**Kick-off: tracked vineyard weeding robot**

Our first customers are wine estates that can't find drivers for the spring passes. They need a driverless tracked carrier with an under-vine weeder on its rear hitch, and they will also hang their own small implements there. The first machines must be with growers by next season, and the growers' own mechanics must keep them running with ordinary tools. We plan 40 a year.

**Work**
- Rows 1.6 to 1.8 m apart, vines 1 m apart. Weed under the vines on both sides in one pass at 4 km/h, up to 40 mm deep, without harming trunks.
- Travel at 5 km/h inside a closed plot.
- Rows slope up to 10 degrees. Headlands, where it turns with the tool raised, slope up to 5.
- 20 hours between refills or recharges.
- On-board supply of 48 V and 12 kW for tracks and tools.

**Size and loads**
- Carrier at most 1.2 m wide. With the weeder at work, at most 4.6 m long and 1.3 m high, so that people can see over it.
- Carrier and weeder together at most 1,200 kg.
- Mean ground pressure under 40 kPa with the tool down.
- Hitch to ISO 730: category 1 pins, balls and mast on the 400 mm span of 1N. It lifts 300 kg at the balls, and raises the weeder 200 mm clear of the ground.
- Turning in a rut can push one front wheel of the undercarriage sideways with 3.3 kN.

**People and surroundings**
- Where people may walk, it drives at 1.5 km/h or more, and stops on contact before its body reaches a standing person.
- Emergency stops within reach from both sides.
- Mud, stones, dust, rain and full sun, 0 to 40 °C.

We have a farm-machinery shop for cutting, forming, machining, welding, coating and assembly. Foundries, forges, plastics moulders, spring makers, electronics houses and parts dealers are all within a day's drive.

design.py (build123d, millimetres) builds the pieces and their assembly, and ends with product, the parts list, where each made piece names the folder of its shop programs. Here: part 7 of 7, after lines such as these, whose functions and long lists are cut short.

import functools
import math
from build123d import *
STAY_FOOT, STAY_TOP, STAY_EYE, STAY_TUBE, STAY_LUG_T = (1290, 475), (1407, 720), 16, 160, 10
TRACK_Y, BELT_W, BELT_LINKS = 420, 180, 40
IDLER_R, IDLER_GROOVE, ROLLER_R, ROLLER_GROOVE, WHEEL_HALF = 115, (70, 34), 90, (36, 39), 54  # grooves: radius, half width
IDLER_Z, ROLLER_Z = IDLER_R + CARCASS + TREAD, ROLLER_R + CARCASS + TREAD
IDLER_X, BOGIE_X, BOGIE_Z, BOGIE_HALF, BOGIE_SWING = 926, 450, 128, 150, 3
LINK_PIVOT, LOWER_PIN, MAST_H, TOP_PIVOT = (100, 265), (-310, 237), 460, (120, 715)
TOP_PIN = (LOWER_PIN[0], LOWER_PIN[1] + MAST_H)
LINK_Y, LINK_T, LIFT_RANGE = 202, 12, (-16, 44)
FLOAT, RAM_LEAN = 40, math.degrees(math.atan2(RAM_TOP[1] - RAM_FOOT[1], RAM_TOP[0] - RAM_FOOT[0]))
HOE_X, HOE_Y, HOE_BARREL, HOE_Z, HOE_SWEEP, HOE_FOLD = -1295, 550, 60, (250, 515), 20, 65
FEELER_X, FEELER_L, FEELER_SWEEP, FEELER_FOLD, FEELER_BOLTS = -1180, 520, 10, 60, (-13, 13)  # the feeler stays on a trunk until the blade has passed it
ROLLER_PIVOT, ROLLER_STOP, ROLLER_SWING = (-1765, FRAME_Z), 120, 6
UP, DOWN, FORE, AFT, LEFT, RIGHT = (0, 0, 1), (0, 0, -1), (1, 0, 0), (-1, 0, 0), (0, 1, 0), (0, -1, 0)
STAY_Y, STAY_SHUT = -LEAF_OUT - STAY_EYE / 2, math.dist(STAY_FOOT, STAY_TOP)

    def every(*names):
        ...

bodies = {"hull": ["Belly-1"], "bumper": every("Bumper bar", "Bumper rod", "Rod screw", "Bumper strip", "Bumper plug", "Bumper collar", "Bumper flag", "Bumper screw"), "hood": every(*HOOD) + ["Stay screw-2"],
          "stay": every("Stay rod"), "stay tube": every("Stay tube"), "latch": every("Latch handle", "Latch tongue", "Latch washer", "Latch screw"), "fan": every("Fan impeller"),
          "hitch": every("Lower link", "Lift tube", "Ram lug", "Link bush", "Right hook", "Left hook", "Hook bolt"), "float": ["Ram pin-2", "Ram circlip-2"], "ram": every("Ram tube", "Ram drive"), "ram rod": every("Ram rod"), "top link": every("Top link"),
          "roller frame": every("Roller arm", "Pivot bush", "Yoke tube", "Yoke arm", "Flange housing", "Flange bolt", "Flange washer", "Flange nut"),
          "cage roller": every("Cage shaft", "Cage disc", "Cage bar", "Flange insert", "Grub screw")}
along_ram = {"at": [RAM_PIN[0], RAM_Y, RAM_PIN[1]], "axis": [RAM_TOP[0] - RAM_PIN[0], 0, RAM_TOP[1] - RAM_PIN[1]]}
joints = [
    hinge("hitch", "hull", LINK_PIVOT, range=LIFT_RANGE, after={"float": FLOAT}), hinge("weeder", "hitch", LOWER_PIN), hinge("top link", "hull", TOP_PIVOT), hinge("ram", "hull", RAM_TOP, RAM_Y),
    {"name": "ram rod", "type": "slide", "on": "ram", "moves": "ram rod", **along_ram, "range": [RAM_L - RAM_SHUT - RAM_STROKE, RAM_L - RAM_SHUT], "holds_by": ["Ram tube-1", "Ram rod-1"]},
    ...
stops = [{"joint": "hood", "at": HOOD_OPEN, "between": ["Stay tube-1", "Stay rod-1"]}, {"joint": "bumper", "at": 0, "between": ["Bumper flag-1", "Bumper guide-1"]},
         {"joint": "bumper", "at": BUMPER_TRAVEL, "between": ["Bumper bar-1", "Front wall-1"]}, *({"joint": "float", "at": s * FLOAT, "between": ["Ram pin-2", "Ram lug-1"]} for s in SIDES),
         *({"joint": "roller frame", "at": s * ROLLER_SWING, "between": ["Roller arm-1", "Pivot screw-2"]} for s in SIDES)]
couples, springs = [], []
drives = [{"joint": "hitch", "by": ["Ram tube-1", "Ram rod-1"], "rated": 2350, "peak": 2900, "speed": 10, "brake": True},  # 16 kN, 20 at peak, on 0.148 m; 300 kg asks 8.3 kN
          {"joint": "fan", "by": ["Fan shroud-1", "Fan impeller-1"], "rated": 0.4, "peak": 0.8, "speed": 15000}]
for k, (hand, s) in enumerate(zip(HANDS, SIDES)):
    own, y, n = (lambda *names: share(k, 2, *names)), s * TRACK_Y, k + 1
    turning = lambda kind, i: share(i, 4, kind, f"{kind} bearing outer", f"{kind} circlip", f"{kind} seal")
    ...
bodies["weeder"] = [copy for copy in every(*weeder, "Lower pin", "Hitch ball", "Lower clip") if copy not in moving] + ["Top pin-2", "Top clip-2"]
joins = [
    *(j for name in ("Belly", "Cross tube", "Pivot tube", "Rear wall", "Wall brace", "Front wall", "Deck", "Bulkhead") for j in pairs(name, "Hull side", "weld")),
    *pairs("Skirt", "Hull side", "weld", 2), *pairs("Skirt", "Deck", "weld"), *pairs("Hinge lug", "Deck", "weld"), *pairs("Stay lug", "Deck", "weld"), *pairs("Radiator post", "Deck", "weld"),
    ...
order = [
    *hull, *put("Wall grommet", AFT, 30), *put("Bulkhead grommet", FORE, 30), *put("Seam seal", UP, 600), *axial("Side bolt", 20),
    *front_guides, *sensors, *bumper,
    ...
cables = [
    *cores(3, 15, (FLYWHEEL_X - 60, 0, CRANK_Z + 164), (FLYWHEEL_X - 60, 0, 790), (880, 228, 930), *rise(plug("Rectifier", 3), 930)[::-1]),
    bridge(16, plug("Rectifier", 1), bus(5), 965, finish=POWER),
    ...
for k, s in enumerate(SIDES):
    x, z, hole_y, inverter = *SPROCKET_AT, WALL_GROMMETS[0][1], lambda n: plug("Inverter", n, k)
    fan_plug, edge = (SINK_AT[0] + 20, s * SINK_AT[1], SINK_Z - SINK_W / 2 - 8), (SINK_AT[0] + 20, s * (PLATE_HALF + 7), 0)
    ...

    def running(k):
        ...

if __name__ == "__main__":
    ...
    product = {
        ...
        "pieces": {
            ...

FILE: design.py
            "Flange washer": {"bought": "ISO7089 M12"},
            "Flange nut": {"bought": "ISO7040 M12"},
        },
        "bodies": bodies,
        "joins": joins,
        "joints": joints,
        "stops": stops,
        "couples": couples,
        "springs": springs,
        "drives": drives,
        "loops": [{"between": ["top link", "weeder"], "at": [TOP_PIN[0], 0, TOP_PIN[1]], "axis": LEFT}, {"between": ["ram rod", "float"], "at": along_ram["at"], "axis": LEFT},
                  {"between": ["stay tube", "hood"], "at": [STAY_TOP[0], STAY_Y, STAY_TOP[1]], "axis": LEFT}],
        "tools": [{"on": "Lower link-1", "at": [LOWER_PIN[0], 0, LOWER_PIN[1]], "payload_kg": 300}],
        "digs": every("Hoe blade", "Blade bolt", "Blade nut", "Hoe foot", "Hoe spindle", "Tine"),
        "bends": [["Seam seal-1", "Front hood-1"]],
        "rolls": {"along": FORE, "wheels": [["right gauge wheel", "Tyre-1"], ["left gauge wheel", "Tyre-2"], ["cage roller", "Cage disc-1"]]},
        "cables": cables,
        "order": order,
        "show": [{"move": {**running(1), "right feeler": FEELER_FOLD, "right hoe": HOE_FOLD, "hitch": 4, "float": -10, "roller frame": -2.5}, "seconds": 1.3, "steady": True},
                 {"move": {**running(2), "right feeler": 0, "right hoe": 0, "left feeler": FEELER_FOLD, "left hoe": HOE_FOLD, "hitch": 0, "float": 0, "roller frame": 0}, "seconds": 1.3, "steady": True},
                 {"move": {"hitch": 0, "float": FLOAT, "left feeler": 0}, "seconds": 0.4},
                 {"move": {"hitch": LIFT_RANGE[1], "float": FLOAT, "right hoe": HOE_FOLD, "roller frame": -ROLLER_SWING}, "seconds": 1.4},
                 {"move": {"hitch": 0, "float": FLOAT, "right hoe": 0, "left hoe": 0, "roller frame": 0}, "seconds": 1.4},
                 {"move": {"hitch": 0, "float": 0}, "seconds": 0.4}],
        # 750 kg for the carrier and 50 for its front weights; the weeder's 220 kg is an estimate. A front idler that is held in a rut takes 3.3 kN sideways in a skid turn
        "spec": {"grams": 1020000, "volts": 48, "watts": 12000, "loads": [{"on": "Idler-2", "newtons": 3300, "way": LEFT, "at": [IDLER_X, -TRACK_Y - WHEEL_HALF, IDLER_Z - IDLER_R + 10]}]},
    }
